**Water-cooled robotic MIG welding gun with a collision-safe wrist mount**

**Who needs it, and why**
- Fabricators whose robots weld thick plate for whole shifts. Dry guns overheat there.
- A gun knocked out of place costs hours of re-teaching.

**Welding**
- 450 A continuous, 1.2 mm steel wire, argon-based shielding gas up to 25 L/min.
- Wire leaves at 45° to the wrist axis. With 15 mm of wire out, its end lies within 10 mm of that axis and at most 340 mm from the robot's flange.
- Front 150 mm at most 30 mm across, nozzle off, to reach into corners.
- At most 3 kg without cables and hoses.

**Collisions**
- Holds position up to 8 N·m in any direction; gives way by 25 N·m.
- At least 30 mm of sideways give at the tip.
- Signals the robot to stop before the tip has moved 10 mm sideways.
- Returns by itself to within 0.3 mm at the tip, with no new parts.

**Safety and service**
- Welding circuit up to 113 V, isolated from the robot and from outer metal; 1,000 V test.
- Contact tip changed without opening the water circuit.
- Cable connections uncovered without tools.

**Must fit**
- Robot flange ISO 9409-1-50-4-M6.
- Water hose 6 x 10 mm; wire conduit 8 x 11 mm.
- Water-cooled power cable with M10 x 1 nut, 12 mm across flats.
- 24 V stop circuit, M8 connector.
- Slip-on gas nozzles, 19 mm nominal bore, with their own insulating lining.
- Cooler: 2 L/min, up to 5 bar.

**Environment**
- Spatter, grinding dust, radiant heat; contact tip at about 300 °C.

**Making**
- 1,000 a year, in a small CNC shop that works from bar.
- No die-casting or injection-moulding tools.

**Design reasoning**

**What loads this gun**

Welding sets the copper and water sections, which I size for 450 A. Collisions set the strength. The worst is a straight push up the wrist axis, because the neck stands well to one side of that axis.

**Design decisions**

1. **Share the 45° between gun and neck.** A straight gun leaning 45° needs no bend, but its rear end, 191 mm behind the mounting shoulder, would swing 135 mm further out (191 x sin 45°). An upright gun needs the whole 45° in the neck, which doubles the angle through which the wire is dragged. I lean the gun 23° and bend the neck 22°. The rear then swings out 75 mm, and an arm puts the wire's end back near the wrist axis.

2. **A mount that gives and comes home.** A shear pin needs replacing after each hit. An air-loaded clutch needs an air line that the brief doesn't offer. I use a spring-loaded clutch: three 12 mm balls on a 36 mm circle sit in three 60° vees. Six contacts leave one home position. The spring is pressed 12 mm at about 37 N/mm, so it gives 445 N.
   - Tipping over two balls: 445 N x (9 + 16) mm = 11 N·m.
   - Tipping over one: 445 N x (18 + 16) mm = 15 N·m.
   - Twisting: 445 N x 18 mm / tan 30° = 14 N·m.
   - Over all directions I estimate 10 to 18 N·m before friction.

3. **Enough give, then a firm end.** A plate on the clutch shaft lifts a piston, which meets the top of the case after 5 mm. The stiffest direction allows 8.6° of tilt. The tip lies 226 mm below the balls, so it moves 226 x sin 8.6° = 34 mm. The vees are tall enough that no ball can climb out and settle in the wrong seat.

4. **One switch for every direction.** Any tilt, twist or push lifts the piston, so a single normally closed switch beside it is enough. A 30° flank in the piston's groove presses the plunger. The switch opens 0.4 mm on, after 0.4 / tan 30° = 0.7 mm of lift. Its box slides 1 mm each way to set this.

5. **Nest the neck's tubes.** Separate pipes beside a conductor make a bulky neck. Two full water rings need another tube and more wet joints. Instead, one 14 mm copper tube carries current in its wall and gas inside. Two flats, 10 mm apart, form the water channels under a 15.8 mm stainless tube.
   - Copper: 98.7 mm², and 75.8 mm² at the reduced front end, so 450 / 75.8 = 5.9 A/mm².
   - Water: 13.5 mm² per channel and 12.6 mm² in the 4 mm ports, so 2 L/min runs at 2.7 m/s at most.
   - Gas: 12.4 mm² beside the 4.5 mm liner, so 25 L/min runs at 34 m/s.

6. **Armour the neck.** A 19 mm stainless tube covers the core. A push of 710 N at the tip, which covers the spring's 630 N at full lift, acts 122 mm from the neck's root: 87 N·m. The two steel tubes alone (I = 2,806 mm⁴) see 293 MPa, against 500 MPa yield for cold-drawn 304.

7. **Isolate twice.** A 0.8 mm PTFE sleeve, a laminate cup and laminate pins keep the neck's armour and body dead. An 18 mm phenolic disc at the flange is the second barrier, with at least 2.5 mm of laminate or 3.9 mm of air between metal on its two sides. The retaining head is live and its ring touches the nozzle, so the nozzle depends on its own lining.

8. **Make room for three connections.** The neck sits 3.5 mm off the body's axis. That puts 12.6 mm between the centres of the conduit and each neighbour, and leaves 3.1 mm between a 10 mm hose and the 9 mm conduit shank. The connections end 15, 28 and 44 mm above the brass block, so clamps and spanners don't meet. A hand nut frees the cover in 3.25 turns (6.5 mm of M39 x 2).

9. **Locate the arm's joints positively.** Arm and clamp are 7075-T6. At their lap joint the 710 N push makes about 64 N·m. Two M6 screws would hold only about 25 N·m by friction (2 x 9 kN x 0.15 x 9.3 mm), so two 6 mm dowels, 16 mm apart, take about 4 kN each. One sits in a slot, so both always enter. A key sets the gun's direction in its clamp, and two M8 screws close it. A 5° cotter locks the arm to the clutch shaft.

10. **Keep wear parts outside the water.** Head and tip screw on in front of a brazed nose, and the liner slides through the gas tube. The tip has a 1.4 mm bore. The model still makes it of plain copper, which softens at 300 °C; that must change to copper-chromium-zirconium before release.

**Making, at 1,000 a year**

- Clutch case, switch box, neck body, arm and clamp: machined aluminium, anodised. Pockets have round corners to suit the cutters.
- Clutch cover and piston: turned 16MnCr5, case hardened and ground. A slot under each vee lets the wheel run out.
- Clutch shaft: turned from tempered 42CrMo4, its plate hardened and ground, nickel plated.
- Brass block, fittings, nose and head: turned, with 0.1 mm braze gaps on the diameter at the spigots. The slanted ports are drilled in the solid.
- Disc, cup, pins and front housing: turned laminate. Where the strain relief's groove runs out of the housing's end, it would leave a feather that can cut bare hands. A 20 mm cutter, set 9 mm off centre and sunk 2 mm, takes it off, back to where the lip is 1.2 mm thick.
- Neck tubes: cut and machined straight, then bent together on a 76.2 mm radius, four diameters.
- Boot and neck insulator: simple compression moulds. The insulator's inner groove is turned afterwards.
- Hand nut: turned from tube, with a cut knurl. Square-cut ribs would have 90° edges, which can cut bare hands, so the ribs are bevelled 0.2 mm and the grooves between the teeth are 90° wide. No edge on top of the teeth is then keener than 120°.

**Bought**

Tooling balls, sealed switch, M8 socket and plug, liner, PTFE sleeving, threaded inserts, O-rings, dowels, key and screws.

**Assembly**

1. Nest and swage the core tubes, then braze on nose, block and connections while everything is straight.
2. Shrink on the sleeve. Press the armour into the body, add the cup, slide them over the core, pin and key. Bend in one stroke, then test for leaks and at 1,000 V.
3. Snap the front housing into the hand nut and wind in the strain relief.
4. Load spring, piston and shaft into the case from below. The cover's screws engage 12.5 mm, so they draw in nearly all of the spring's 12 mm; a hand pushes the first 2 mm (about 75 N) to start them.
5. Fit the switch box, slide it down until the switch opens, move it 0.7 mm back and tighten.
6. Bolt the disc to the robot and the clutch to the disc, then fit boot, plug, arm, cotter and clamp.
7. Insert the gun tip first and clamp it. Fit insulator, head, tip, liner and housing.

**Check against the brief**

- 450 A continuous: to be tested. The tightest sections are the power fitting's braze spigot (36 mm² of brass) and the root of the tip's thread (about 34 mm²), at 12 to 13 A/mm².
- Wire 1.2 mm: met. Gas 25 L/min and water 2 L/min within 5 bar: pressure drops to be tested.
- 45°: met. Wire's end: met, 5 mm off the axis and 301 mm from the flange.
- Front 150 mm: met, 27 mm at the insulator's collar.
- Mass: estimated 2.4 kg, to be weighed.
- Holds 8 N·m: met by calculation, 10 N·m at the weakest, with the gun's weight and the cables' pull counted as part of the load. Gives by 25 N·m: to be tested, since friction adds to the 18 N·m.
- Sideways give: met, about 34 mm in the stiffest direction.
- Stop signal: met when set as above, under 7 mm.
- Return within 0.3 mm: to be tested.
- Isolation at 1,000 V: to be tested. The shortest creepage is 1.55 mm, along the lock pins.
- Tip change with the water closed: met. Connections uncovered by hand: met; undoing them takes tools.
- Interfaces: met for the flange (four M6 on 50 mm, 31.5 mm pilot), hoses (6 and 8 mm barbs), power cable (M10 x 1) and M8 connector. The nozzle's fit isn't shown: head and nominal bore are both 19 mm, so the head's limits must be set from measured nozzles.
- Making: no die-casting or injection tools, met with two compression moulds. For 1,000 a year, the shop's hours per gun have yet to be worked out.
- Spatter, dust and heat: to be tested. The wire rubs the tip's bore away, so the tip is a wear part.

Weak spots still open:
- A straight push has only 5 mm of give, and the switch uses 0.7 mm of it. The robot must stop in the other 4.3 mm, or the force has no limit. I need its stopping distance from the buyer; if that is longer, the clutch needs more lift.
- The clutch's return and the switch's plunger both rely on grease, whose renewal interval must be found.
- The case wall beside the long screws is 1.3 mm, so the drawing must limit the drill's wander.
- Hand nut and body are both anodised aluminium, so their threads may wear. If repeated opening shows it, the nut must be brass.

design.py (build123d, millimetres) builds the pieces and their assembly, and ends with product, the parts list, where each made piece names the folder of its shop programs. Its other words: bodies: what moves as one, the first standing still; joins: how the copies of a body hold; joints: a tree, each at 0 in the pose drawn; holds_by: the pair that keeps a setting, or hand, or load; flexible: thin and springy; stops: copies that meet at the end of a range; followers: pushed along until they touch; springs: their two ends; cables: drawn only; order: each copy with the way it comes from, and how far; show: about six seconds of the product at work; stands: false if it is held, hung or bolted down; mounted: what a wall, door or bench holds; comes_out: pulls right out; bends: pressed aside as the other moves; part_of: the larger machine; in_place: wound, tied or threaded where it sits; carries: the load of its use; yearly: how many are made in a year; spec: the ratings, loads, sizes and flows of such a product; turn: leaves its place by turning; lead: screwed in along its way. Part 1 of 2:

FILE: design.py
"""Robotic water-cooled MIG gun, 450 A, on its arm, safety clutch and insulating disc.

The gas nozzle and the cable bundle are off: the gun ends at its retaining head and its three connections.
"""

from math import cos, radians, sin, tan

from build123d import *


CLUTCH_Z = 274.5  # top of the clutch case above the floor

# Fits, on the diameter
TIGHT = 0.02  # where a steel pin is pressed in
EXTRA_TIGHT = 0.05  # where a thin tube or a laminate pin is
PLAY = 0.05  # between bare machined faces
GAP = 0.1  # where they are brazed or coated, or one is plastic
TUBE_GAP, MOULD_GAP = 0.2, 0.3  # round a drawn tube, and inside a moulding
STRETCH = 1  # of the boot's bead and lip
THREAD_PLAY = 0.15  # cut off each half of an anodised thread
RELIEF = 1.5  # behind threads of 1 mm pitch: its width, and what comes off the diameter

# Metric screws: pitch, tap drill, clearance hole and counterbore
COARSE = {2: 0.4, 3: 0.5, 5: 0.8, 6: 1, 8: 1.25}
TAP_DRILL = {2: 1.6, 3: 2.5, 5: 4.2, 6: 5, 8: 6.8}
CLEAR = {2: 2.2, 3: 3.4, 5: 5.5, 6: 6.6, 8: 9}
SINK = {3: 6, 6: 11, 8: 15}
DOWEL_D, DOWEL_L, DOWEL_SINK = 6, 16, 8.5  # dowel pins to ISO 2338
CLOCK_D, CLOCK_L, CLOCK_IN = 4, 10, 6.5  # the two that clock the clutch, and how deep they sit in its case

# Insulating disc; its upper face mates with a robot flange to ISO 9409-1-50-4-M6
DISC_H, DISC_CHAMFER = 18, 3.5
PILOT_D, PILOT_H = 31.5 - PLAY, 0.5
ROBOT_PCD, ROBOT_SINK_D, ROBOT_SINK = 50, 13, 11.5  # for M6 heads on ISO 7089 washers
REGISTER_D, REGISTER_H, RECESS_H = 34, 2, 2.5  # centres the clutch
MOUNT_GRID, INSERT_THREAD, INSERT_L, INSERT_TAP = (26, 52), (8, 1), 10, 11.5  # four long M5 screws in steel inserts hold the clutch

# Clutch case, measured down from its top
CASE_D, CASE_FLATS, RIB_H = 70, 65, 42
FLUTE_R, FLUTE_PCD = 5.5, 75
BUTTON_Z = 9
LABEL = (25.5, 25, 0.5)
CASE_H, BORE_D, CROWN = 54, 50, 2.5
BEAD_D, BEAD_Z, BEAD_H = 67, 49, 3  # groove for the boot

# Clutch mechanism, greased: the spring's 445 N hold three balls in the cover's vees up to 10 to 18 N m, tipped any way or twisted
SHAFT_D, TILT = 19, 12
BALL_COUNT, BALL_D, BALL_PCD, BALL_Z = 3, 12, 36, 47
STEM_D, STEM_L, STEM_HOLE = 6, 14, 9  # of each tooling ball, from its centre
HUB_D, HUB_H, PLATE_D, PLATE_T, PLATE_R = 25, 13, 36, 3, 2
COVER_D, COVER_T, COVER_BORE, COVER_TAP, SEAT_H = 69, 3.5, 30, 14, 11
VEE, VEE_SLOT, VEE_FLOOR, VEE_R = 60, 8.5, 0.5, 1  # the slot under each vee lets the wheel run out
PISTON_H, PISTON_FLOOR, POCKET_D = 30, 2.5, 40.5
VENT_D, VENT_DEPTH, CROSS_VENT_D, VENT_Z = 3, 7, 2.5, 4  # the room above the piston breathes through the hub
CAM_D, CAM_Z, CAM_W, CAM_ANGLE = 46, 21.4, 1, 30  # the groove that the switch's plunger rests in
SPRING_D, SPRING_WIRE, SPRING_COILS, SPRING_FREE = 38, 4.5, 3, 44.5
VEE_APEX = CASE_H - BALL_Z - BALL_D / 2 / sin(radians(VEE / 2))
PISTON_Z = BALL_Z - HUB_H / 2 - PLATE_T
LIFT = PISTON_Z - PISTON_H - CROWN
SPRING_L = PISTON_Z - PISTON_FLOOR - CROWN

# Boot, measured down from its rim
BOOT_Z, BOOT_D = 47.5, 73
ROLL_H, ROLL_R = 26, 9.5
FOLD_R, FOLD_ANGLE = 2.5, 52
CUFF_D, CUFF_H = 24, 28
BOOT_WALL = 1.5

# Switch box and M8 connector
BOX_Z, BOX_W, BOX_H = 13.5, 25, 10.5
ROOF_W, ROOF_H, ROOF_CHAMFER = 26, 3, 0.4
GASKET_T, GASKET_SET = 3, 2.4
SOCKET_D, SOCKET_H = 11, 6.5
PLUG_D, PLUG_REACH, PLUG_DROP = 10, 18, 18.5
BOX_R, BOX_GRID, BOX_TAP, BOX_SLIDE = 2, (16, 12), 5.5, 1  # the box slides that far each way, to set the switch
PLINTH, WINDOW, CASE_SLOT = (21, 21, 1.5), (5, 11, 2.2), (11.2, 19.5, 3.3)
CHEEK_T, CHEEK_H, SWITCH_HOLES = 2.7, 6, (-1, 3.8)  # two M2 screws hold the switch to the cheek
SWITCH_W, SWITCH_L, SWITCH_H, TAG_PITCH, TAG_L = 5.3, 13.3, 6.5, 7.5, 3
PLUNGER_D, PLUNGER_L, PLUNGER_Y, PLUNGER_REACH, SWITCH_STROKE = 2, 6, -3.5, 2.8, 1.7  # as set, 0.4 short of opening
SOCKET_THREAD, PLUG_THREAD, PLUG_THREAD_L, TERMINAL_PITCH, TERMINAL_L = (8, 0.5), (8, 1), 6, 3, 1.5

# Arm, measured from the shaft's axis and the arm's top
ARM_Z, ARM_H, ARM_TAIL, ARM_REACH, LEAN = 83.5, 25.5, 24, 115.5, 23
LAP_SCREWS = [(-102, -8), (-86, -17.5)]
COTTER_AT = (-15, -11)
WASHER, LOCK_WASHER = (23, 8.4, 4), (15, 8.4, 0.8)
ARM_W, LAP_L, LAP_GAP, LAP_SINK = 32, 28.5, 0.2, 6.5
LAP_DOWELS = [(-100, -19), (-90, -6.5)]  # keep the lap from slipping in a collision
DOWEL_SLIP, DOWEL_FLOAT = DOWEL_D + 0.02, 0.5  # the arm takes one in a hole and one in a slot
COTTER_D, COTTER_FRONT, COTTER_BACK, COTTER_TAP = 16, 10, 14, 20
WEDGE, NOTCH_FLAT, NOTCH_W = 5, 8, 12
SHAFT_SINK = 20  # the shaft's end seats on the floor of its bore, which sets the arm's height
END_SCREW_L, END_HEAD_D, END_TAP = 16, 13.44, 12.5  # an M6 screw to ISO 10642 draws it there

# Gun clamp, measured from the gun's axis
CLAMP_H, CLAMP_OUT, CLAMP_IN = 38, 22, 25.5
EAR_X, EAR_Y, SLIT, LEAD_IN = 14, 35.5, 1.5, 1.3
PINCH_Y, PINCH_PITCH, PINCH_TAP, ROOT_R = 26, 19, 18, 9
KEY_W, KEY_L, KEY_SINK, KEY_TIGHT, KEY_Z, KEYWAY_TO = 5, 12, 3, 0.03, 7.5, 19.8  # for a key to DIN 6885 in a P9 seat
CLAMP_PLAN = [
    (-CLAMP_OUT, -CLAMP_OUT), (CLAMP_IN, -CLAMP_OUT), (CLAMP_IN, 0), (CLAMP_IN + LAP_L, 0), (CLAMP_IN + LAP_L, ARM_W / 2),
    (CLAMP_IN, ARM_W / 2), (CLAMP_IN, EAR_Y), (-CLAMP_OUT, EAR_Y)]

# Neck body, measured from the shoulder that seats on the clamp
BODY_D, BARREL_H, ECCENTRIC = 41.5, 24, 3.5
PIN_D, PIN_Z = 5, 12.5
SPIGOT_D, BODY_H, NUT_THREAD, NUT_RELIEF = 35, 33, (39, 2), (36, 2.5)
CUP_D, CUP_Z, CUP_H, CUP_WALL, PIN_L = 33, 3, 35, 1.5, 9
CUP_FLOOR = 5  # the creepage from the live block to body and armour

# Neck block and its three connections, stepped so that each clamp lies beside bare hose or stem and the spanners swing above both barbs
BLOCK_D, BLOCK_Z, BLOCK_H = CUP_D - 2 * CUP_WALL, CUP_Z + CUP_FLOOR, 30
BRAZE_L, STUB_D, STUB_L, STUB_FUNNEL, LINER_FUNNEL = 6, 8, 5, 1.2, 0.2
PORT_D, PORT_X, PORT_Y, PORT_SHIFT, PORT_SLANT, PORT_L = 4, 7, 7, 1, 28, 17.5
WATER_HOSE, CONDUIT_HOSE, BARB_PITCH, BARB_L = 6, 8, 4, 13  # for 6 x 10 hose and 8 x 11 conduit with ear clamps
SHANK_D, WATER_SHANK = 9, 2
CONDUIT_SHANK, POWER_SHANK = WATER_SHANK + BARB_L, WATER_SHANK + 2 * BARB_L + 0.5
POWER_THREAD, POWER_FLATS, POWER_HEX, POWER_L, POWER_CONE = (10, 1), 11, 5, 44, 1.5

# Neck
NECK_D, CORE_D = 19, 15.8
BEND, BEND_R, REACH, OFFSET = 22, 76.2, 217.2, 56.5
FRONT_RUN = (OFFSET - BEND_R * (1 - cos(radians(BEND)))) / sin(radians(BEND))
REAR_RUN = REACH - BEND_R * sin(radians(BEND)) - FRONT_RUN * cos(radians(BEND))
STRAIGHT_REACH = REAR_RUN + BEND_R * radians(BEND) + FRONT_RUN  # while the tubes are nested, before they are bent together
NOSE_Z, NOSE_THREAD, NOSE_L = 59, (14, 1), 11.5  # the liner stands 13 out of it
ARMOUR_BORE, SLEEVE_D, GAS_D, GAS_FLATS, GAS_END_D, GAS_BORE = 17.65, 17.4, 14, 10, 12, 6
NOSE_FLANGE, NOSE_SPIGOT, TURNAROUND = 3, 5, 8
ARMOUR_SEAT, ARMOUR_LEAD = NECK_D - EXTRA_TIGHT, 0.5  # the body's bore that the armour is pressed into
RAMP_ANGLE, RAMP_L, RAMP_TIP_R, RAMP_CREST_R = 15, 1.4, 0.1, 1  # the armour's lead-in for the insulator's O-ring, to ISO 3601-2

# Contact tip, measured from its end
TIP_D, TIP_L, TIP_R = 8, 25.5, 3
TIP_MARKS, MARK_D, MARK_W = (9.5, 13.5), 7.3, 0.6
TIP_THREAD, TIP_STUD, TIP_PILOT = (8, 1), 7.5, 2  # threaded on its full diameter, with no relief; its end seats in the head
TIP_BORE, TIP_FUNNEL = 1.4, 1.1  # for 1.2 mm wire, wherever the liner lies

# The neck's layers: diameter, bore, rear end above the body's shoulder, front end behind the tip
ARMOUR = (NECK_D, ARMOUR_BORE, CUP_Z, 81)
SLEEVE = (SLEEVE_D, CORE_D, BLOCK_Z, 77)
WATER_TUBE = (CORE_D, GAS_D, BLOCK_Z + BRAZE_L, NOSE_Z + NOSE_FLANGE)
GAS_TUBE = (GAS_D, GAS_BORE, BLOCK_Z + BLOCK_H - BRAZE_L, WATER_TUBE[3])
CHANNEL, CHANNEL_END = (GAS_TUBE[2] - BRAZE_L, GAS_TUBE[3] + NOSE_SPIGOT), 10  # the ends of the gas tube's flats, and their radius
LINER_SEAT, LINER_R = 9, 116
LINER = (4.5, 2, BLOCK_Z + BLOCK_H + CONDUIT_SHANK + BARB_L, TIP_L + LINER_SEAT)

# Retaining head, measured from its front face; its hexagon takes a 1/2 inch wrench
HEAD_L, HEX_FLATS, HEX_D, HEX_L, CONE_D, LIP_Z = 35.5, 12.7, 14, 7.5, 15, 11.5
RING_GROOVE, SEAL_GROOVE = (17.5, 13, 19.5), (16, 20.3, 22.7)  # diameter, from, to
GAS_HOLES, GAS_HOLE_D, GAS_HOLE_Z = 6, 2, 10.1
HEAD_FLOOR, WIRE_HOLE, SEAL_CORD = 20, 3.5, 1.8
RING_T, RING_W, RING_R, RING_SPLIT = 0.25, 6, 6.8, 0.7  # its four lobes grip the nozzle

# Neck insulator, measured from the head's rear face
COLLAR_D, COLLAR_Z, INSULATOR_L = 27, 13, 29
INSULATOR_FLOAT = 0.5  # so that the head seats on the nose and not on the insulator
GRIP_GROOVE = (21.9, 23, 25.4)  # for the O-ring that holds it on and seals the armour's end
DRAFT = tan(radians(0.6))

# Hand nut, front housing and strain relief
NUT_D, NUT_H, NUT_TAPER = 44.5, 33, 2.5
KNURL_D, KNURL_DEPTH, KNURL_GAP, KNURL_BEVEL = 45.5, 0.3, 0.6, 0.2  # bevelled, because bare hands grip it
KNURL_Z, KNURL_PITCH, KNURL_ROWS, KNURL_TEETH = 15, 2, 7, 66
HOUSING_L, CAP_D, CAP_L = 75.5, 43, 36.5
COIL_D, COIL_WIRE, COIL_PITCH, COIL_TURNS, COIL_Z = 32, 3, 9.5, 8, 58
JOURNAL_D, JOURNAL_L, HOUSING_BORE, CAP_BORE = 39.3, 20, 35, 31  # the nut turns on the housing's journal
NUT_BORE, NUT_THREAD_END = 39.5, 10
SNAP_WIRE, SNAP_ANGLE, SNAP_W, SNAP_Z, SNAP_CONE = 1.2, 340, 1.4, 11.5, 4  # a wire ring keeps it there
SNAP_SEAT = (JOURNAL_D - SNAP_WIRE, -SNAP_Z - SNAP_W / 2, -SNAP_Z + SNAP_W / 2)  # in the journal: diameter, from, to
SNAP_ROOM = (42, NUT_H + SNAP_SEAT[1], NUT_H + SNAP_SEAT[2])  # in the nut, deep enough for the ring to open over the journal
COIL_FREE_D = COIL_D + 0.7
GROOVE_D, GROOVE_W = COIL_D + COIL_WIRE - 0.06, 3.2  # the coil springs out against this helical groove
RUN_OUT = (36, COIL_Z - 2.5, COIL_Z + 2.5)  # diameter, from, to
LIP_CUT_D, LIP_CUT_X, LIP_CUT_H, LIP_CUT_TURN = 20, 9, 2, 220  # takes off the feather where the groove leaves the housing's end

# Frames
CLUTCH = Pos(0, 0, CLUTCH_Z)
SIDE = Plane((-CASE_FLATS / 2, 0, -BOX_Z), x_dir=(0, -1, 0), z_dir=(-1, 0, 0)).location
FACES = [Rot(0, 0, turn) * Plane.XZ.offset(CASE_FLATS / 2).location for turn in (0, 180)]
BALLS = PolarLocations(BALL_PCD / 2, BALL_COUNT, 180).locations
STEM_HOLES = [place * Pos((HUB_D - BALL_PCD) / 2, 0) * Rot(0, 90, 0) for place in BALLS]
VENT = Pos(HUB_D / 2, 0, VENT_Z) * Rot(0, 90, 0)
BOX_SCREWS = GridLocations(*BOX_GRID, 2, 2).locations
CHEEK = Pos(-(SWITCH_W + CHEEK_T) / 2, 0)
SWITCH_SCREWS = [Pos(SWITCH_W / 2, y, -CHEEK_H / 2) * Rot(0, 90, 0) for y in SWITCH_HOLES]
TERMINALS, TAGS = [GridLocations(0, pitch, 1, 2).locations for pitch in (TERMINAL_PITCH, TAG_PITCH)]
MOUNT_SCREWS, COVER_SCREWS = [GridLocations(*grid, 2, 2).locations for grid in (MOUNT_GRID, MOUNT_GRID[::-1])]
DISC_CLOCK, COVER_CLOCK = COVER_SCREWS[2], Pos((BORE_D + BEAD_D) / 4, 0)
ROBOT_SCREWS = PolarLocations(ROBOT_PCD / 2, 4).locations
DOWEL = Rot(0, 0, 45) * Pos(ROBOT_PCD / 2, 0)
ARM = CLUTCH * Pos(0, 0, -ARM_Z)
END_SCREW = Pos(0, 0, -ARM_H) * Rot(180, 0, 0)
GUN_ON_ARM = Pos(-ARM_REACH, 0, 0) * Rot(0, -LEAN, 0) * Pos(-CLAMP_IN, 0, 0)
GUN = ARM * GUN_ON_ARM
PINCH_SCREWS = [Pos(-EAR_X, PINCH_Y, (side * PINCH_PITCH - CLAMP_H) / 2) * Rot(0, -90, 0) for side in (-1, 1)]
PINS = [Rot(0, 0, turn) * Pos(0, PIN_L - BODY_D / 2, PIN_Z) * Rot(90, 0, 0) for turn in (0, 180)]
PORTS = [Pos(PORT_X, side * PORT_Y) for side in (-1, 1)]
SLANT = Pos(-PORT_SHIFT, 0, BLOCK_H - STUB_L) * Rot(0, PORT_SLANT, 0)
GAS_PORTS = [place * Pos(0, 0, GAS_HOLE_Z) * Rot(0, 90, 0) for place in PolarLocations(CONE_D / 2, GAS_HOLES)]
NECK = GUN * Pos(-ECCENTRIC, 0, 0)
TIP_ON_NECK = Pos(OFFSET, 0, -REACH) * Rot(0, -BEND, 0)
TIP = NECK * TIP_ON_NECK
UNDERSIDE = Pos(0, 0, -CASE_H - COVER_T) * Rot(180, 0, 0)
BOX = CLUTCH * SIDE
SWITCH = BOX * Pos(0, 0, -CHEEK_H)
SOCKET = BOX * Pos(0, 0, BOX_H)
PLUG = SOCKET * Pos(0, 0, SOCKET_H)
ARM_FRONT = ARM * Plane.XZ.offset(ARM_W / 2).location
COTTER = ARM_FRONT * Pos(*COTTER_AT)
BLOCK_TOP = GUN * Pos(0, 0, BLOCK_Z + BLOCK_H)
HEAD = TIP * Pos(0, 0, TIP_L)
HOUSING = GUN * Pos(0, 0, BARREL_H + NUT_H)
UP, DOWN = (Align.CENTER, Align.CENTER, Align.MIN), (Align.CENTER, Align.CENTER, Align.MAX)


def half_section(*corners):
    """Section of a round piece. A corner is (diameter, height) or (diameter, height, chamfer)."""
    with BuildSketch(Plane.XZ) as half:
        Polygon(*[(d / 2, z) for d, z, *_ in corners], align=None)
        for d, z, *size in corners:
            if size:
                chamfer(half.vertices().sort_by_distance((d / 2, z))[0], *size)
    return half.sketch


def rim(piece, d, z):
    """The circular edge of that diameter at that height."""
    circles = piece.edges().filter_by(GeomType.CIRCLE)
    return min(circles, key=lambda e: abs(e.radius - d / 2) + abs(e.arc_center.Z - z))


def tapped_hole(d, depth, fine=None):
    """A blind thread, drilled two pitches deeper."""
    CounterBoreHole((d - fine if fine else TAP_DRILL[d]) / 2, d / 2, depth, depth + 2 * (fine or COARSE[d]))


def pointed_hole(d, depth):
    """A hole that ends in the drill's point."""
    Hole(d / 2, depth)
    with Locations((0, 0, -depth)):
        Cone(0, d / 2, 0.3 * d, align=DOWN, mode=Mode.SUBTRACT)


def make_insulating_disc():
    top = DISC_H + PILOT_H
    with BuildPart() as disc:
        revolve(half_section((0, 0), (CASE_D, 0), (CASE_D, DISC_H, DISC_CHAMFER), (PILOT_D, DISC_H), (PILOT_D, top), (0, top)))
        Cylinder(REGISTER_D / 2, RECESS_H, align=UP, mode=Mode.SUBTRACT)
        with Locations(ROBOT_SCREWS):
            Hole(CLEAR[6] / 2)
            Cylinder(ROBOT_SINK_D / 2, ROBOT_SINK, align=UP, mode=Mode.SUBTRACT)
        with Locations(DOWEL * Pos(0, 0, DISC_H)):  # blind, so that the robot's dowel cannot reach the clutch
            Hole(DOWEL_D / 2, DOWEL_SINK)
        with Locations(MOUNT_SCREWS), Locations(Rot(180, 0, 0)):
            tapped_hole(INSERT_THREAD[0], INSERT_TAP, INSERT_THREAD[1])
        with Locations(DISC_CLOCK):
            Hole(CLOCK_D / 2, CLOCK_L / 2)
    return disc.part


def make_insert():
    with BuildPart() as insert:
        revolve(half_section((5, 0), (INSERT_THREAD[0], 0), (INSERT_THREAD[0], INSERT_L, 0.6), (5, INSERT_L)))
    return insert.part


def make_clutch_case():
    register = REGISTER_D - GAP
    with BuildPart() as case:
        revolve(half_section(
            (BORE_D, -CASE_H, 1), (CASE_D, -CASE_H, 0.3), (CASE_D, -BEAD_Z - BEAD_H), (BEAD_D, -BEAD_Z - BEAD_H), (BEAD_D, -BEAD_Z),
            (CASE_D, -BEAD_Z), (CASE_D, 0), (register, 0), (register, REGISTER_H, 0.5), (0, REGISTER_H), (0, -CROWN), (BORE_D, -CROWN)))
        with BuildSketch():  # flats and flutes
            Rectangle(2 * CASE_D, 2 * CASE_D)
            Rectangle(CASE_FLATS, CASE_FLATS, mode=Mode.SUBTRACT)
            with PolarLocations(FLUTE_PCD / 2, 4, 45):
                Circle(FLUTE_R)
        extrude(amount=-RIB_H, mode=Mode.SUBTRACT)
        with Locations(MOUNT_SCREWS):
            Hole(CLEAR[5] / 2)
        with Locations(COVER_SCREWS), Locations(Pos(0, 0, -CASE_H) * Rot(180, 0, 0)):
            tapped_hole(5, COVER_TAP)
        with Locations(DISC_CLOCK, COVER_CLOCK * Pos(0, 0, -CASE_H)):
            Hole((CLOCK_D - TIGHT) / 2, CLOCK_IN + 0.5)
        with Locations(Plane.XZ), Locations((0, -BUTTON_Z)):  # grease ports
            Hole(6 / 2)
        with Locations(SIDE), Locations(BOX_SCREWS):
            tapped_hole(3, BOX_TAP)
        with BuildSketch(SIDE):
            RectangleRounded(*CASE_SLOT)
        extrude(amount=-CASE_FLATS / 2, mode=Mode.SUBTRACT)
    return case.part


def make_clutch_cover():
    """Its vees stand higher than the piston lets a ball climb: a twist ends at 9 degrees, on their flanks, and there is one home."""
    d, mouth = BORE_D - PLAY, (SEAT_H - VEE_APEX) * tan(radians(VEE / 2))
    with BuildPart() as cover:
        revolve(half_section(
            (COVER_BORE, -COVER_T, 0.5), (COVER_D, -COVER_T, 0.5), (COVER_D, 0, 0.3), (d, 0), (d, SEAT_H, 0.5), (COVER_BORE, SEAT_H)))
        fillet(rim(cover, d, 0), 0.5)
        with BuildSketch(*[Plane.YZ.rotated(place.orientation) for place in BALLS]):
            Polygon((0, VEE_APEX), (mouth, SEAT_H), (-mouth, SEAT_H), align=None)
            split(bisect_by=Plane.ZX.offset(VEE_FLOOR))
            with Locations((0, VEE_FLOOR)):
                RectangleRounded(VEE_SLOT, SEAT_H, VEE_R, align=(Align.CENTER, Align.MIN))
        extrude(amount=BORE_D / 2, mode=Mode.SUBTRACT)
        with Locations(MOUNT_SCREWS + COVER_SCREWS):
            Hole(CLEAR[5] / 2)
        with Locations(COVER_CLOCK):
            Hole(CLOCK_D / 2)
    return cover.part

def make_piston():
    """The lower flank of its groove is the cam for the switch; its rim meets the case's crown, which ends every kind of travel."""
    d = BORE_D - GAP
    flank = (d - CAM_D) / 2 / tan(radians(CAM_ANGLE))
    with BuildPart() as piston:
        revolve(half_section(
            (VENT_D, 0), (d, 0, 0.5), (d, CAM_Z - flank), (CAM_D, CAM_Z), (CAM_D, CAM_Z + CAM_W), (d, CAM_Z + CAM_W + flank),
            (d, PISTON_H, 0.5), (POCKET_D, PISTON_H, 0.5), (POCKET_D, PISTON_FLOOR), (VENT_D, PISTON_FLOOR)))
        fillet(rim(piston, POCKET_D, PISTON_FLOOR), 0.8)
    return piston.part


def make_clutch_spring():
    with BuildPart() as spring:
        Cylinder(SPRING_D / 2, SPRING_L, align=UP)
        Hole(SPRING_D / 2 - SPRING_WIRE)
    return spring.part


def make_ball():
    with BuildPart() as ball:
        Sphere(BALL_D / 2, rotation=(0, 90, 0))
        Cylinder(STEM_D / 2, STEM_L, rotation=(0, 90, 0), align=DOWN)
        chamfer(ball.edges().sort_by(Axis.X)[0], 0.5)
    return ball.part


def make_clutch_shaft():
    """Tilting plate, hub and stub in one; the plate's rim lifts the piston. The origin lies in the plane of the ball centres."""
    d, end, hub, top = SHAFT_D - PLAY, BALL_Z - ARM_Z - SHAFT_SINK, HUB_H / 2, HUB_H / 2 + PLATE_T
    with BuildPart() as shaft:
        revolve(half_section(
            (0, end), (d, end, 1), (d, -hub), (HUB_D, -hub, 0.5), (HUB_D, hub), (PLATE_D, hub, 0.3), (PLATE_D, top), (0, top)))
        fillet(rim(shaft, d, -hub), 2)
        fillet(rim(shaft, HUB_D, hub), 1)
        fillet(rim(shaft, PLATE_D, top), PLATE_R)
        with Locations(STEM_HOLES):
            pointed_hole(STEM_D - TIGHT, STEM_HOLE)
        with Locations((0, 0, top)):
            pointed_hole(VENT_D, VENT_DEPTH)
        with Locations(Pos(0, 0, end) * Rot(180, 0, 0)):
            tapped_hole(6, END_TAP)
        with Locations(VENT):
            Hole(CROSS_VENT_D / 2, HUB_D / 2)
        with Locations(Rot(0, 0, -WEDGE) * Pos(-NOTCH_FLAT - SHAFT_D / 2, 0, BALL_Z - ARM_Z + COTTER_AT[1])):
            Box(SHAFT_D, SHAFT_D, NOTCH_W, mode=Mode.SUBTRACT)
    return shaft.part


def make_boot():
    """A round gaiter, W-shaped in section: its ring fold rolls as the shaft tips any way. Its bead and its lip are stretched on."""
    flank = ((BOOT_D - CUFF_D) / 2 - (ROLL_R + FOLD_R) * (1 + sin(radians(FOLD_ANGLE)))) / cos(radians(FOLD_ANGLE))
    with BuildPart() as boot:
        with BuildSketch(Plane.XZ):
            with BuildLine():
                skirt = Line((BOOT_D / 2, 0), (BOOT_D / 2, ROLL_R - ROLL_H))
                roll = JernArc(skirt @ 1, skirt % 1, ROLL_R, -90 - FOLD_ANGLE)
                cone = Line(roll @ 1, roll @ 1 + (roll % 1) * flank)
                fold = JernArc(cone @ 1, cone % 1, FOLD_R, 90 + FOLD_ANGLE)
                Line(fold @ 1, (CUFF_D / 2, -CUFF_H))
                offset(amount=BOOT_WALL, side=Side.RIGHT)
            make_face()
            with Locations(((BEAD_D - STRETCH) / 2, BOOT_Z - BEAD_Z)):  # bead
                Rectangle((BOOT_D - BEAD_D) / 2, BEAD_H, align=(Align.MIN, Align.MAX))
            with Locations(((SHAFT_D - STRETCH) / 2, (fold @ 1).Y)):  # lip
                Rectangle((CUFF_D - SHAFT_D) / 2, BOOT_WALL, align=(Align.MIN, Align.MAX))
        revolve()
    return boot.part


def make_name_plate():
    with BuildPart() as plate:
        Box(*LABEL, align=UP)
    return plate.part


def make_box_gasket():
    with BuildPart() as gasket:
        with BuildSketch():
            RectangleRounded(BOX_W, BOX_W, BOX_R)
            RectangleRounded(*PLINTH, mode=Mode.SUBTRACT)
        extrude(amount=GASKET_T)
    return gasket.part


def make_switch_box():
    """Its plinth sets the gasket's squeeze, and the switch is screwed to a cheek that reaches into the case's wall."""
    with BuildPart() as box:
        with BuildSketch(Plane.XY.offset(GASKET_SET)):
            RectangleRounded(BOX_W, BOX_W, BOX_R)
        extrude(amount=BOX_H - ROOF_H - GASKET_SET)
        chamfer(box.edges().group_by(Axis.Z)[0], ROOF_CHAMFER)
        with BuildSketch():
            RectangleRounded(*PLINTH)
        extrude(amount=GASKET_SET)
        with Locations(CHEEK):
            Box(CHEEK_T, SWITCH_L, CHEEK_H, align=DOWN)
        with BuildSketch(Plane.XY.offset(-CHEEK_H)), Locations((GAP / 2, 0)):
            SlotCenterToCenter(SWITCH_L, SWITCH_W + GAP, rotation=90)
        extrude(amount=SWITCH_H, mode=Mode.SUBTRACT)
        with Locations(SWITCH_SCREWS):
            Hole(2 / 2)
        with BuildSketch():
            RectangleRounded(*WINDOW)
        extrude(amount=BOX_H, mode=Mode.SUBTRACT)
        with BuildSketch(Plane.XY.offset(BOX_H)):
            RectangleRounded(ROOF_W, ROOF_W, BOX_R)
        extrude(amount=-ROOF_H)
        chamfer(box.edges().group_by(Axis.Z)[-1], ROOF_CHAMFER)
        with Locations((0, 0, BOX_H)):
            tapped_hole(SOCKET_THREAD[0], ROOF_H + TERMINAL_L, SOCKET_THREAD[1])
        for width, depth in ((SINK[3], ROOF_H), (CLEAR[3], BOX_H)):
            with BuildSketch(Plane.XY.offset(BOX_H)), Locations(BOX_SCREWS):
                SlotCenterToCenter(2 * BOX_SLIDE, width, rotation=90)
            extrude(amount=-depth, mode=Mode.SUBTRACT)
    return box.part


def make_switch():
    with BuildPart() as switch:
        Box(SWITCH_W, SWITCH_L, SWITCH_H, align=UP)
        with Locations((0, 0, SWITCH_H)), Locations(TAGS):
            Cylinder(0.5, TAG_L, align=UP)
        with Locations((0, PLUNGER_Y)):
            Hole((PLUNGER_D + PLAY) / 2, PLUNGER_L)
        with Locations((0, 0, CHEEK_H)), Locations(SWITCH_SCREWS):
            Hole(CLEAR[2] / 2)
    return switch.part


def make_switch_plunger():
    with BuildPart() as plunger:
        with Locations((0, 0, PLUNGER_D / 2)):
            Cylinder(PLUNGER_D / 2, PLUNGER_L, align=UP)
            Sphere(PLUNGER_D / 2)
    return plunger.part


def make_socket():
    d, end = SOCKET_THREAD[0], SOCKET_H + PLUG_THREAD_L
    with BuildPart() as socket:
        revolve(half_section((0, -ROOF_H), (d, -ROOF_H), (d, 0), (SOCKET_D, 0), (SOCKET_D, SOCKET_H, 0.3), (d, SOCKET_H), (d, end), (0, end)))
        with Locations((0, 0, -ROOF_H)), Locations(TERMINALS):
            Cylinder(0.5, TERMINAL_L, align=DOWN)
    return socket.part


def make_plug():
    with BuildPart() as leg:
        revolve(half_section((0, 0), (8.8, 0), (8.8, 7.5), (7.5, 11.5), (7.5, PLUG_DROP), (0, PLUG_DROP)))
    with BuildPart() as plug:
        revolve(half_section(  # coupling nut and neck
            (0, 7), (8, 7), (8, 0), (PLUG_D, 0, 0.6), (PLUG_D, 11, 0.6), (7.5, 11), (7.5, 11.5), (PLUG_D, 11.5, 0.5),
            (PLUG_D, PLUG_REACH), (0, PLUG_REACH)))
        add(Pos(0, 0, PLUG_REACH) * Rot(90, 0, 0) * leg.part)
        with BuildSketch(*[Plane.XZ.offset(drop) for drop in (12.5, 14, 15.5)]), Locations((0, PLUG_REACH)):  # bend relief ribs
            Circle(5)
            Circle(3.2, mode=Mode.SUBTRACT)
        extrude(amount=0.6, mode=Mode.SUBTRACT)
        with BuildSketch(Plane.XY.offset(PLUG_REACH - 2)), Locations((0, 0.5)):
            RectangleRounded(10.5, 11.5, 3)
        extrude(amount=6.5)
        with Locations((0, 4, PLUG_REACH + 3.5)), GridLocations(10, 0, 2, 1):  # lamp windows
            Box(2, 4, 2, mode=Mode.SUBTRACT)
    return plug.part


def dowel_slot():
    """It points at the first dowel, so that both go in whatever their distance."""
    first, second = [Vector(place) for place in LAP_DOWELS]
    with BuildSketch(Plane.XZ) as slot:
        SlotCenterPoint(second, second + (second - first).normalized() * DOWEL_FLOAT, DOWEL_SLIP)
    return slot.sketch


def make_arm():
    toe = LAP_GAP - ARM_REACH
    heel = toe + ARM_H * tan(radians(LEAN))
    with BuildPart() as arm:
        with BuildSketch(Plane.XZ):
            Polygon((toe, 0), (heel, -ARM_H), (ARM_TAIL, -ARM_H), (ARM_TAIL, 0), align=None)
        extrude(amount=ARM_W / 2, both=True)
        with Locations(GUN_ON_ARM * Pos(CLAMP_IN, ARM_W / 2)):  # half lap
            Box(2 * (LAP_L + LAP_GAP), ARM_W, 4 * ARM_H, mode=Mode.SUBTRACT)
        Hole(SHAFT_D / 2, SHAFT_SINK)
        with Locations(END_SCREW):
            CounterSinkHole(CLEAR[6] / 2, END_HEAD_D / 2, counter_sink_angle=90)
        with Locations(Plane.XZ.offset(ARM_W / 2)):
            with Locations(COTTER_AT):
                Hole(COTTER_D / 2)
            with Locations(LAP_SCREWS):
                CounterBoreHole(CLEAR[6] / 2, SINK[6] / 2, LAP_SINK)
        with Locations(Plane.XZ), Locations(LAP_DOWELS[0]):
            Hole(DOWEL_SLIP / 2, DOWEL_SINK)
        extrude(dowel_slot(), DOWEL_SINK, mode=Mode.SUBTRACT)
    return arm.part


def make_cotter():
    """Its screw draws it toward +z, which wedges the flat in the shaft's notch."""
    d = COTTER_D - PLAY
    with BuildPart() as cotter:
        revolve(half_section(
            (TAP_DRILL[8], -COTTER_BACK), (d, -COTTER_BACK, 0.5), (d, COTTER_FRONT, 0.5), (8, COTTER_FRONT),
            (8, COTTER_FRONT - COTTER_TAP), (TAP_DRILL[8], COTTER_FRONT - COTTER_TAP)))
        with Locations(Pos(-COTTER_AT[0], 0, 0) * Rot(0, -WEDGE, 0)):
            Box(2 * NOTCH_FLAT, COTTER_D, 2 * ARM_W, mode=Mode.SUBTRACT)
    return cotter.part


def make_gun_clamp():
    with BuildPart() as clamp:
        with BuildSketch() as plan:
            Polygon(*CLAMP_PLAN, align=None)
            fillet(plan.vertices().sort_by_distance((CLAMP_IN, ARM_W / 2))[0], ROOT_R)
            Circle(SPIGOT_D / 2, mode=Mode.SUBTRACT)
        extrude(amount=-CLAMP_H)
        chamfer([rim(clamp, SPIGOT_D, z) for z in (0, -CLAMP_H)], LEAD_IN)
        with BuildSketch():  # keyway and slit
            Rectangle(KEYWAY_TO, KEY_W + PLAY, align=(Align.MIN, Align.CENTER))
            Rectangle(SLIT, EAR_Y, align=(Align.CENTER, Align.MIN))
        extrude(amount=-CLAMP_H, mode=Mode.SUBTRACT)
        with Locations(GUN_ON_ARM.inverse()):
            Box(2 * ARM_REACH, 4 * ARM_W, ARM_H, align=UP, mode=Mode.SUBTRACT)  # the tongue is flush with the arm's top
            with Locations(Plane.XZ), Locations(LAP_SCREWS):
                Hole(6 / 2)
            with Locations(Plane.XZ), Locations(LAP_DOWELS):
                Hole((DOWEL_D - TIGHT) / 2, DOWEL_SINK)
        with Locations(PINCH_SCREWS):  # tightened to 12 N m
            Cylinder(SINK[8] / 2, CLAMP_OUT, align=UP, mode=Mode.SUBTRACT)
            Hole(CLEAR[8] / 2, EAR_X)
            tapped_hole(8, EAR_X + PINCH_TAP)
    return clamp.part


def make_neck_body():
    spigot, thread, (relief, width) = SPIGOT_D - PLAY, NUT_THREAD[0], NUT_RELIEF
    with BuildPart() as body:
        revolve(half_section(
            (0, -CLAMP_H), (spigot, -CLAMP_H, 1), (spigot, 0), (BODY_D, 0), (BODY_D, BARREL_H), (relief, BARREL_H),
            (relief, BARREL_H + width), (thread, BARREL_H + width), (thread, BODY_H, 1), (CUP_D, BODY_H), (CUP_D, CUP_Z), (0, CUP_Z)))
        with Locations((-ECCENTRIC, 0)):
            Hole(ARMOUR_SEAT / 2)
        chamfer(rim(body, ARMOUR_SEAT, -CLAMP_H), ARMOUR_LEAD)
        with BuildSketch(Plane.YZ.offset(SPIGOT_D / 2)), Locations((0, -KEY_Z)):
            SlotOverall(KEY_L, KEY_W - KEY_TIGHT, rotation=90)
        extrude(amount=-KEY_SINK, mode=Mode.SUBTRACT)
        with Locations(PINS):
            Hole(PIN_D / 2)
    return body.part


def make_key():
    with BuildPart() as key:
        with BuildSketch(Plane.YZ):
            SlotOverall(KEY_L, KEY_W, rotation=90)
        extrude(amount=KEY_W)
    return key.part


def make_insulating_cup():
    d = CUP_D - GAP
    with BuildPart() as cup:
        revolve(half_section((0, 0), (d, 0, 0.5), (d, CUP_H), (BLOCK_D, CUP_H), (BLOCK_D, CUP_FLOOR), (0, CUP_FLOOR)))
        with Locations((-ECCENTRIC, 0)):
            Hole((SLEEVE_D + TUBE_GAP) / 2)
        with Locations((0, 0, -CUP_Z)), Locations(PINS):
            Hole((PIN_D + GAP) / 2)
    return cup.part


def make_lock_pin():
    with BuildPart() as pin:
        Cylinder((PIN_D + EXTRA_TIGHT) / 2, PIN_L, align=UP)
        chamfer(pin.edges().sort_by(Axis.Z)[0], 0.5)
    return pin.part


def make_neck_block():
    """The manifold: gas passes straight through, and a slanted port joins each water channel to its connection."""
    d = BLOCK_D - GAP
    with BuildPart() as block:
        revolve(half_section((0, 0), (d, 0, 0.5), (d, BLOCK_H), (0, BLOCK_H)))
        with Locations((-ECCENTRIC, 0)):
            Hole(STUB_D / 2)
            Cylinder((GAS_D + GAP) / 2, BLOCK_H - BRAZE_L, align=UP, mode=Mode.SUBTRACT)
            Cylinder((CORE_D + TUBE_GAP) / 2, BRAZE_L, align=UP, mode=Mode.SUBTRACT)
        with Locations(PORTS):
            with Locations((0, 0, BLOCK_H)):
                Hole(STUB_D / 2, STUB_L)
            with Locations(SLANT):
                pointed_hole(PORT_D, PORT_L)
        with Locations((0, 0, -BLOCK_Z)), Locations(PINS):
            Cylinder((PIN_D + GAP) / 2, PIN_L, align=UP, mode=Mode.SUBTRACT)
    return block.part


def hose_barb(stem, spigot_l, shank, bore, funnel):
    spigot, crest, end = STUB_D - GAP, stem + 1, shank + BARB_L
    teeth = [(d, end - k * BARB_PITCH + z) for k in (3, 2, 1) for d, z in ((stem, 0), (crest, 0.5), (crest, 0.8))]
    with BuildPart() as barb:
        revolve(half_section(
            (bore, -spigot_l, funnel), (spigot, -spigot_l, 0.3), (spigot, 0), (SHANK_D, 0), (SHANK_D, shank), (stem, shank),
            *teeth, (stem, end), (bore, end)))
    return barb.part


def make_water_barb():
    return hose_barb(WATER_HOSE, STUB_L, WATER_SHANK, PORT_D, STUB_FUNNEL)


def make_conduit_barb():
    return hose_barb(CONDUIT_HOSE, BRAZE_L, CONDUIT_SHANK, GAS_BORE, LINER_FUNNEL)


def make_power_fitting():
    """Takes the power cable's M10 x 1 nut, 12 across flats, tightened to 5 N m against the hexagon; the cable's nipple seals in the cone."""
    d, spigot, top = POWER_THREAD[0], STUB_D - GAP, POWER_SHANK + POWER_HEX
    with BuildPart() as fitting:
        revolve(half_section(
            (PORT_D, -STUB_L, STUB_FUNNEL), (spigot, -STUB_L, 0.3), (spigot, 0), (SHANK_D, 0), (SHANK_D, top), (d - RELIEF, top),
            (d - RELIEF, top + RELIEF), (d, top + RELIEF), (d, POWER_L, 0.7), (PORT_D, POWER_L, POWER_CONE)))
        with BuildSketch(Plane.XY.offset(POWER_SHANK)):
            RegularPolygon(POWER_FLATS / 2, 6, major_radius=False)
            Circle(PORT_D / 2, mode=Mode.SUBTRACT)
        extrude(amount=POWER_HEX)
    return fitting.part


def neck_line(rear, front, radius=BEND_R):
    """The neck's centre line; the origin is level with the body's shoulder."""
    early = (radius - BEND_R) * tan(radians(BEND / 2))
    with BuildLine() as centre:
        run = Line((0, rear), (0, early - REAR_RUN))
        bend = JernArc(run @ 1, run % 1, radius, BEND)
        Line(bend @ 1, bend @ 1 + (bend % 1) * (FRONT_RUN - early - front))
    return centre.wire()


def neck_tube(d, bore, rear, front, radius=BEND_R):
    """One layer of the neck, as set by the bender."""
    path = Plane.XZ * neck_line(rear, front, radius)
    with BuildPart() as tube:
        with BuildSketch(Plane.XY.offset(rear)):
            Circle(d / 2)
            Circle(bore / 2, mode=Mode.SUBTRACT)
        sweep(path=path)
    return tube.part


def armour_ramp():
    """Section of what is ground off the armour's front end, which is the origin: a cone with both edges rounded."""
    tip, crest = (NECK_D / 2 - RAMP_L * tan(radians(RAMP_ANGLE)), 0), (NECK_D / 2, RAMP_L)
    with BuildSketch(Plane.XZ) as ramp:
        Polygon((0, 0), tip, crest, (NECK_D / 2, 2 * RAMP_L), (NECK_D, -RAMP_L), align=None)
        for corner, radius in ((tip, RAMP_TIP_R), (crest, RAMP_CREST_R)):
            fillet(ramp.vertices().sort_by_distance(corner)[0], radius)
    return ramp.sketch


def make_armour_tube():
    """The insulator's O-ring rides up the ramp and seals on the full diameter behind it."""
    front = TIP_ON_NECK * Pos(0, 0, ARMOUR[3])
    with BuildPart() as tube:
        add(neck_tube(*ARMOUR))
        revolve(front * armour_ramp(), Axis(front), mode=Mode.SUBTRACT)
    return tube.part


def make_insulating_sleeve():
    return neck_tube(*SLEEVE)


def make_water_tube():
    return neck_tube(*WATER_TUBE)


def make_gas_tube():
    """Its 98 mm2 of copper carry the current. The water runs down one flat, round the reduced end and back along the other."""
    channel = neck_line(CHANNEL[0] - CHANNEL_END, CHANNEL[1] + CHANNEL_END)
    with BuildPart() as tube:
        add(neck_tube(*GAS_TUBE))
        for side in (-1, 1):
            with BuildSketch(Plane.XZ.offset(side * GAS_FLATS / 2)):
                SlotArc(channel, 2 * CHANNEL_END)
            extrude(amount=side * GAS_D, mode=Mode.SUBTRACT)
        with BuildSketch(TIP_ON_NECK):
            Circle(CORE_D / 2)
            Circle(GAS_END_D / 2, mode=Mode.SUBTRACT)
        extrude(amount=CHANNEL[1] + TURNAROUND, mode=Mode.SUBTRACT)
    return tube.part


def make_liner():
    """It seats in the head and springs against the inside of the bend."""
    return neck_tube(*LINER, radius=LINER_R)  # the rest runs on through the cable to its retainer at the feeder

def make_nose():
    """Closes the water channels; the origin is the shoulder that the head seats on."""
    d, spigot, top = NOSE_THREAD[0], GAS_D - GAP, NOSE_FLANGE + NOSE_SPIGOT
    with BuildPart() as nose:
        revolve(half_section(
            (GAS_BORE, -NOSE_L), (d, -NOSE_L, 0.7), (d, -RELIEF), (d - RELIEF, -RELIEF), (d - RELIEF, 0), (CORE_D, 0), (CORE_D, NOSE_FLANGE),
            (spigot, NOSE_FLANGE), (spigot, top, 0.3), (GAS_END_D + GAP, top), (GAS_END_D + GAP, NOSE_FLANGE), (GAS_BORE, NOSE_FLANGE)))
    return nose.part


def insulator_moulding():
    step, stop = [layer[3] - TIP_L - HEAD_L - INSULATOR_FLOAT for layer in (SLEEVE, ARMOUR)]
    core, sleeve, neck = [d + MOULD_GAP for d in (CORE_D, SLEEVE_D, NECK_D)]
    with BuildPart() as insulator:
        revolve(half_section(
            (core, 0), (NECK_D - 2 * DRAFT * COLLAR_Z, 0), (NECK_D, COLLAR_Z), (COLLAR_D, COLLAR_Z),
            (COLLAR_D - 2 * DRAFT * (INSULATOR_L - COLLAR_Z), INSULATOR_L, 2), (neck + 2 * DRAFT * (INSULATOR_L - stop), INSULATOR_L),
            (neck, stop), (sleeve + 2 * DRAFT * (stop - step), stop), (sleeve, step), (core + 2 * DRAFT * step, step)))
    return insulator.part


def make_neck_insulator():
    """Pushed onto the armour's end, and trapped by the head."""
    d, low, high = GRIP_GROOVE
    with BuildPart() as insulator:
        add(insulator_moulding())
        with Locations((0, 0, low)):
            Cylinder(d / 2, high - low, align=UP, mode=Mode.SUBTRACT)
    return insulator.part


def make_retaining_head():
    seat, skirt, (thread, pitch) = NOSE_Z - TIP_L, CORE_D + 2 * TUBE_GAP, NOSE_THREAD
    core, run_out = TIP_THREAD[0] - TIP_THREAD[1], TIP_STUD - RELIEF
    grooves = [corner for d, a, b in (RING_GROOVE, SEAL_GROOVE) for corner in ((NECK_D, a), (d, a), (d, b), (NECK_D, b))]
    with BuildPart() as head:
        revolve(half_section(
            (TIP_THREAD[0], 0), (HEX_D, 0, 0.8), (HEX_D, HEX_L), (CONE_D, LIP_Z), (NECK_D, LIP_Z, 0.4), *grooves, (NECK_D, HEAD_L, 0.4),
            (skirt, HEAD_L), (skirt, seat), (thread, seat), (thread, HEAD_FLOOR + pitch), (thread - pitch, HEAD_FLOOR + pitch),
            (thread - pitch, HEAD_FLOOR), (GAS_BORE, HEAD_FLOOR, 1), (GAS_BORE, LINER_SEAT), (WIRE_HOLE, LINER_SEAT),
            (WIRE_HOLE, TIP_STUD), (core, TIP_STUD), (core, run_out), (TIP_THREAD[0], run_out)))
        with BuildSketch():
            Circle(NECK_D)
            RegularPolygon(HEX_FLATS / 2, 6, major_radius=False, rotation=30, mode=Mode.SUBTRACT)
        extrude(amount=HEX_L, mode=Mode.SUBTRACT)
        with Locations(GAS_PORTS):
            Hole(GAS_HOLE_D / 2, CONE_D / 2)
    return head.part


def make_retaining_ring():
    inside = RING_GROOVE[0]
    with BuildPart() as ring:
        with BuildSketch():
            RectangleRounded(inside + 2 * RING_T, inside + 2 * RING_T, RING_R + RING_T)
            RectangleRounded(inside, inside, RING_R, mode=Mode.SUBTRACT)
            Rectangle(RING_SPLIT, inside, align=(Align.CENTER, Align.MIN), mode=Mode.SUBTRACT)
        extrude(amount=RING_W / 2, both=True)
    return ring.part


def make_o_ring(bore):
    with BuildPart() as ring:
        Torus((bore + SEAL_CORD) / 2, SEAL_CORD / 2)
    return ring.part


def make_contact_tip():
    pilot, end = TIP_D - RELIEF, TIP_L + TIP_STUD
    marks = [corner for z in TIP_MARKS for corner in ((TIP_D, z), (MARK_D, z), (MARK_D, z + MARK_W), (TIP_D, z + MARK_W))]
    with BuildPart() as tip:
        revolve(half_section(
            (TIP_BORE, 0), (TIP_D, 0), *marks, (TIP_D, end - TIP_PILOT - RELIEF / 2), (pilot, end - TIP_PILOT), (pilot, end),
            (TIP_BORE, end, TIP_FUNNEL)))
        fillet(rim(tip, TIP_D, 0), TIP_R)
    return tip.part


def make_hand_nut():
    """It turns on the housing. Undone, both slide back along the bundle; two ear clamps and the power nut then free the neck."""
    thread, mouth, (room, low, high) = NUT_THREAD[0], NUT_RELIEF[1], SNAP_ROOM
    rib = KNURL_PITCH - KNURL_GAP
    knurl = [corner for z in [KNURL_Z + k * KNURL_PITCH for k in range(KNURL_ROWS)] for corner in (
        (NUT_D, z), (KNURL_D, z, KNURL_BEVEL), (KNURL_D, z + rib, KNURL_BEVEL), (NUT_D, z + rib))]
    with BuildPart() as nut:
        revolve(half_section(
            (thread + GAP, 0, 0.5), (NUT_D, 0, 1.5), *knurl, (NUT_D, NUT_H - NUT_TAPER), (BODY_D, NUT_H), (NUT_BORE, NUT_H, 0.3), (NUT_BORE, high),
            (room, high), (room, low), (NUT_BORE, low), (NUT_BORE, NUT_THREAD_END), (thread, NUT_THREAD_END), (thread, mouth), (thread + GAP, mouth)))
        with BuildSketch():  # 90 degree grooves part the ribs into teeth
            with PolarLocations(KNURL_D / 2 - KNURL_DEPTH, KNURL_TEETH):
                Trapezoid(2 * KNURL_GAP, 0.5, 45, rotation=90, align=(Align.CENTER, Align.MAX))
        extrude(amount=NUT_H, mode=Mode.SUBTRACT)
    return nut.part


def make_snap_ring():
    with BuildPart() as ring:
        with BuildSketch(Plane.XZ), Locations((JOURNAL_D / 2, 0)):
            Circle(SNAP_WIRE / 2)
        revolve(revolution_arc=SNAP_ANGLE)
    return ring.part


def make_front_housing():
    """The origin is the shoulder behind the hand nut. The cone on the journal opens the snap ring as the two are pushed together."""
    (seat, front, rear), (run_out, low, high), step = SNAP_SEAT, RUN_OUT, HOUSING_L - CAP_L
    with BuildPart() as groove:
        with BuildLine():
            Helix(COIL_PITCH, COIL_PITCH, COIL_D / 2)
        with BuildSketch(Plane.XZ), Locations((GROOVE_D / 2, 0)):
            Rectangle(COIL_WIRE, GROOVE_W, align=(Align.MAX, Align.CENTER))
        sweep(is_frenet=True)
    with BuildPart() as housing:
        revolve(half_section(
            (HOUSING_BORE, -JOURNAL_L), (seat - SNAP_WIRE, -JOURNAL_L), (JOURNAL_D, SNAP_CONE - JOURNAL_L),
            (JOURNAL_D, front), (seat, front), (seat, rear), (JOURNAL_D, rear), (JOURNAL_D, 0), (BODY_D, 0),
            (BODY_D, step), (CAP_D, step), (CAP_D, HOUSING_L), (CAP_BORE, HOUSING_L),
            (CAP_BORE, high), (run_out, high), (run_out, low), (HOUSING_BORE, low)))
        fillet(rim(housing, CAP_D, HOUSING_L), 1.5)
        for k in range(3):
            with Locations((0, 0, COIL_Z + k * COIL_PITCH)):
                add(groove.part, mode=Mode.SUBTRACT)
        with Locations(Rot(0, 0, LIP_CUT_TURN) * Pos(LIP_CUT_X, 0, HOUSING_L)):
            Cylinder(LIP_CUT_D / 2, LIP_CUT_H, align=DOWN, mode=Mode.SUBTRACT)
    return housing.part


def make_strain_relief():
    with BuildPart() as spring:
        with BuildLine():
            coil = Helix(COIL_PITCH, COIL_TURNS * COIL_PITCH, COIL_D / 2)
        with BuildSketch(Plane(coil @ 0, z_dir=coil % 0)):
            Circle(COIL_WIRE / 2)
        sweep(is_frenet=True)
    return spring.part


def make_screw(d, length, head, key):
    """A hexagon socket screw; head is the corners of its section."""
    top = head[-1][1]
    with BuildPart() as screw:
        revolve(half_section((0, -length), (d, -length, d / 10), *head, (0, top)))
        with BuildSketch(Plane.XY.offset(top)):
            RegularPolygon(key / 2, 6, major_radius=False)
        extrude(amount=-0.55 * (top - head[0][1]), mode=Mode.SUBTRACT)
    return screw.part


def make_cap_screw(d, length):
    head, key = {2: (3.8, 1.5), 3: (5.5, 2.5), 5: (8.5, 4), 6: (10, 5), 8: (13, 6)}[d]
    return make_screw(d, length, [(d, 0), (head, 0), (head, d, d / 12)], key)


def make_end_screw():
    return make_screw(6, END_SCREW_L, [(6, (6 - END_HEAD_D) / 2), (END_HEAD_D, 0)], 4)


def make_button_screw():
    with BuildPart() as button:
        add(make_screw(6, 6, [(6, 0), (10.5, 0), (10.5, 3.3)], 4))
        fillet(rim(button, 10.5, 3.3), 2.8)
    return button.part


def make_dowel(d, length):
    with BuildPart() as dowel:
        Cylinder(d / 2, length, align=UP)
        chamfer(dowel.edges().filter_by(GeomType.CIRCLE), d / 10)
    return dowel.part


def make_washer():
    with BuildPart() as washer:
        Cylinder(WASHER[0] / 2, WASHER[2], align=UP)
        Hole(WASHER[1] / 2)
    return washer.part


def make_lock_washer():
    d, bore, thick = LOCK_WASHER
    with BuildPart() as washer:
        with BuildSketch():
            Circle(d / 2)
            Circle(bore / 2, mode=Mode.SUBTRACT)
            with PolarLocations(d / 2, 14):
                Rectangle(3, 1.2, mode=Mode.SUBTRACT)
        extrude(amount=thick)
    return washer.part


def at(frame, x=0, y=0, z=0):
    """A point of that frame, in the product's coordinates."""
    return list((frame * Pos(x, y, z)).position)


def way(frame, x=0, y=0, z=0):
    """A direction of that frame, in the product's coordinates."""
    return list((frame * Pos(x, y, z)).position - frame.position)


def screw_thread(size, start, end, male):
    return {"male": male, "d": size[0], "pitch": size[1], "from": [0, 0, start], "to": [0, 0, end]}


def cable(d, start, leaves, end, arrives):
    return {"d": d, "finish": "black rubber", "through": [["frame", start, leaves], ["frame", end, arrives]]}


def made(name, material, finish, **more):
    return {name: {"folder": name.lower().replace(" ", "_"), "material": material, "finish": finish, **more}}


def copies(name, count):
    return [f"{name}-{k + 1}" for k in range(count)]


def put(names, side, travel):
    return {"put": [names] if isinstance(names, str) else names, "from": side, "travel": travel}


if __name__ == "__main__":
    ball, insert, name_plate, lock_pin = make_ball(), make_insert(), make_name_plate(), make_lock_pin()
    dowel, clutch_dowel, switch_screw = make_dowel(DOWEL_D, DOWEL_L), make_dowel(CLOCK_D, CLOCK_L), make_cap_screw(2, 8)
    mount_screw, lap_screw, pinch_screw = make_cap_screw(5, 65), make_cap_screw(6, 25), make_cap_screw(8, 30)
    cover_screw, box_screw, grease_screw = make_cap_screw(5, 16), make_cap_screw(3, 12), make_button_screw()
    assembly = Compound(children=[
        CLUTCH * make_insulating_disc(),  # Insulating disc-1
        *[CLUTCH * place * insert for place in MOUNT_SCREWS],  # Insert
        CLUTCH * make_clutch_case(),  # Clutch case-1
        CLUTCH * DISC_CLOCK * Pos(0, 0, -CLOCK_IN) * clutch_dowel,  # Clutch dowel-1
        CLUTCH * COVER_CLOCK * Pos(0, 0, CLOCK_IN - CLOCK_L - CASE_H) * clutch_dowel,  # Clutch dowel-2
        CLUTCH * Pos(0, 0, -CASE_H) * make_clutch_cover(),  # Clutch cover-1
        *[CLUTCH * place * UNDERSIDE * cover_screw for place in COVER_SCREWS],  # Cover screw
        *[CLUTCH * face * Pos(0, -BUTTON_Z) * grease_screw for face in FACES],  # Grease screw
        *[CLUTCH * face * Pos(0, LABEL[1] / 2 - RIB_H) * name_plate for face in FACES],  # Name plate
        *[CLUTCH * place * UNDERSIDE * mount_screw for place in MOUNT_SCREWS],  # Mount screw
        *[CLUTCH * place * Pos(0, 0, -BALL_Z) * ball for place in BALLS],  # Ball
        CLUTCH * Pos(0, 0, -BALL_Z) * make_clutch_shaft(),  # Clutch shaft-1
        CLUTCH * Pos(0, 0, -PISTON_Z) * make_piston(),  # Piston-1
        CLUTCH * Pos(0, 0, PISTON_FLOOR - PISTON_Z) * make_clutch_spring(),  # Clutch spring-1
        CLUTCH * Pos(0, 0, -BOOT_Z) * make_boot(),  # Boot-1
        SWITCH * make_switch(),  # Switch-1
        SWITCH * Pos(0, PLUNGER_Y, -PLUNGER_REACH) * make_switch_plunger(),  # Switch plunger-1
        BOX * Pos(0, 0, (GASKET_SET - GASKET_T) / 2) * make_box_gasket(),  # Box gasket-1
        BOX * make_switch_box(),  # Switch box-1
        *[BOX * place * switch_screw for place in SWITCH_SCREWS],  # Switch screw
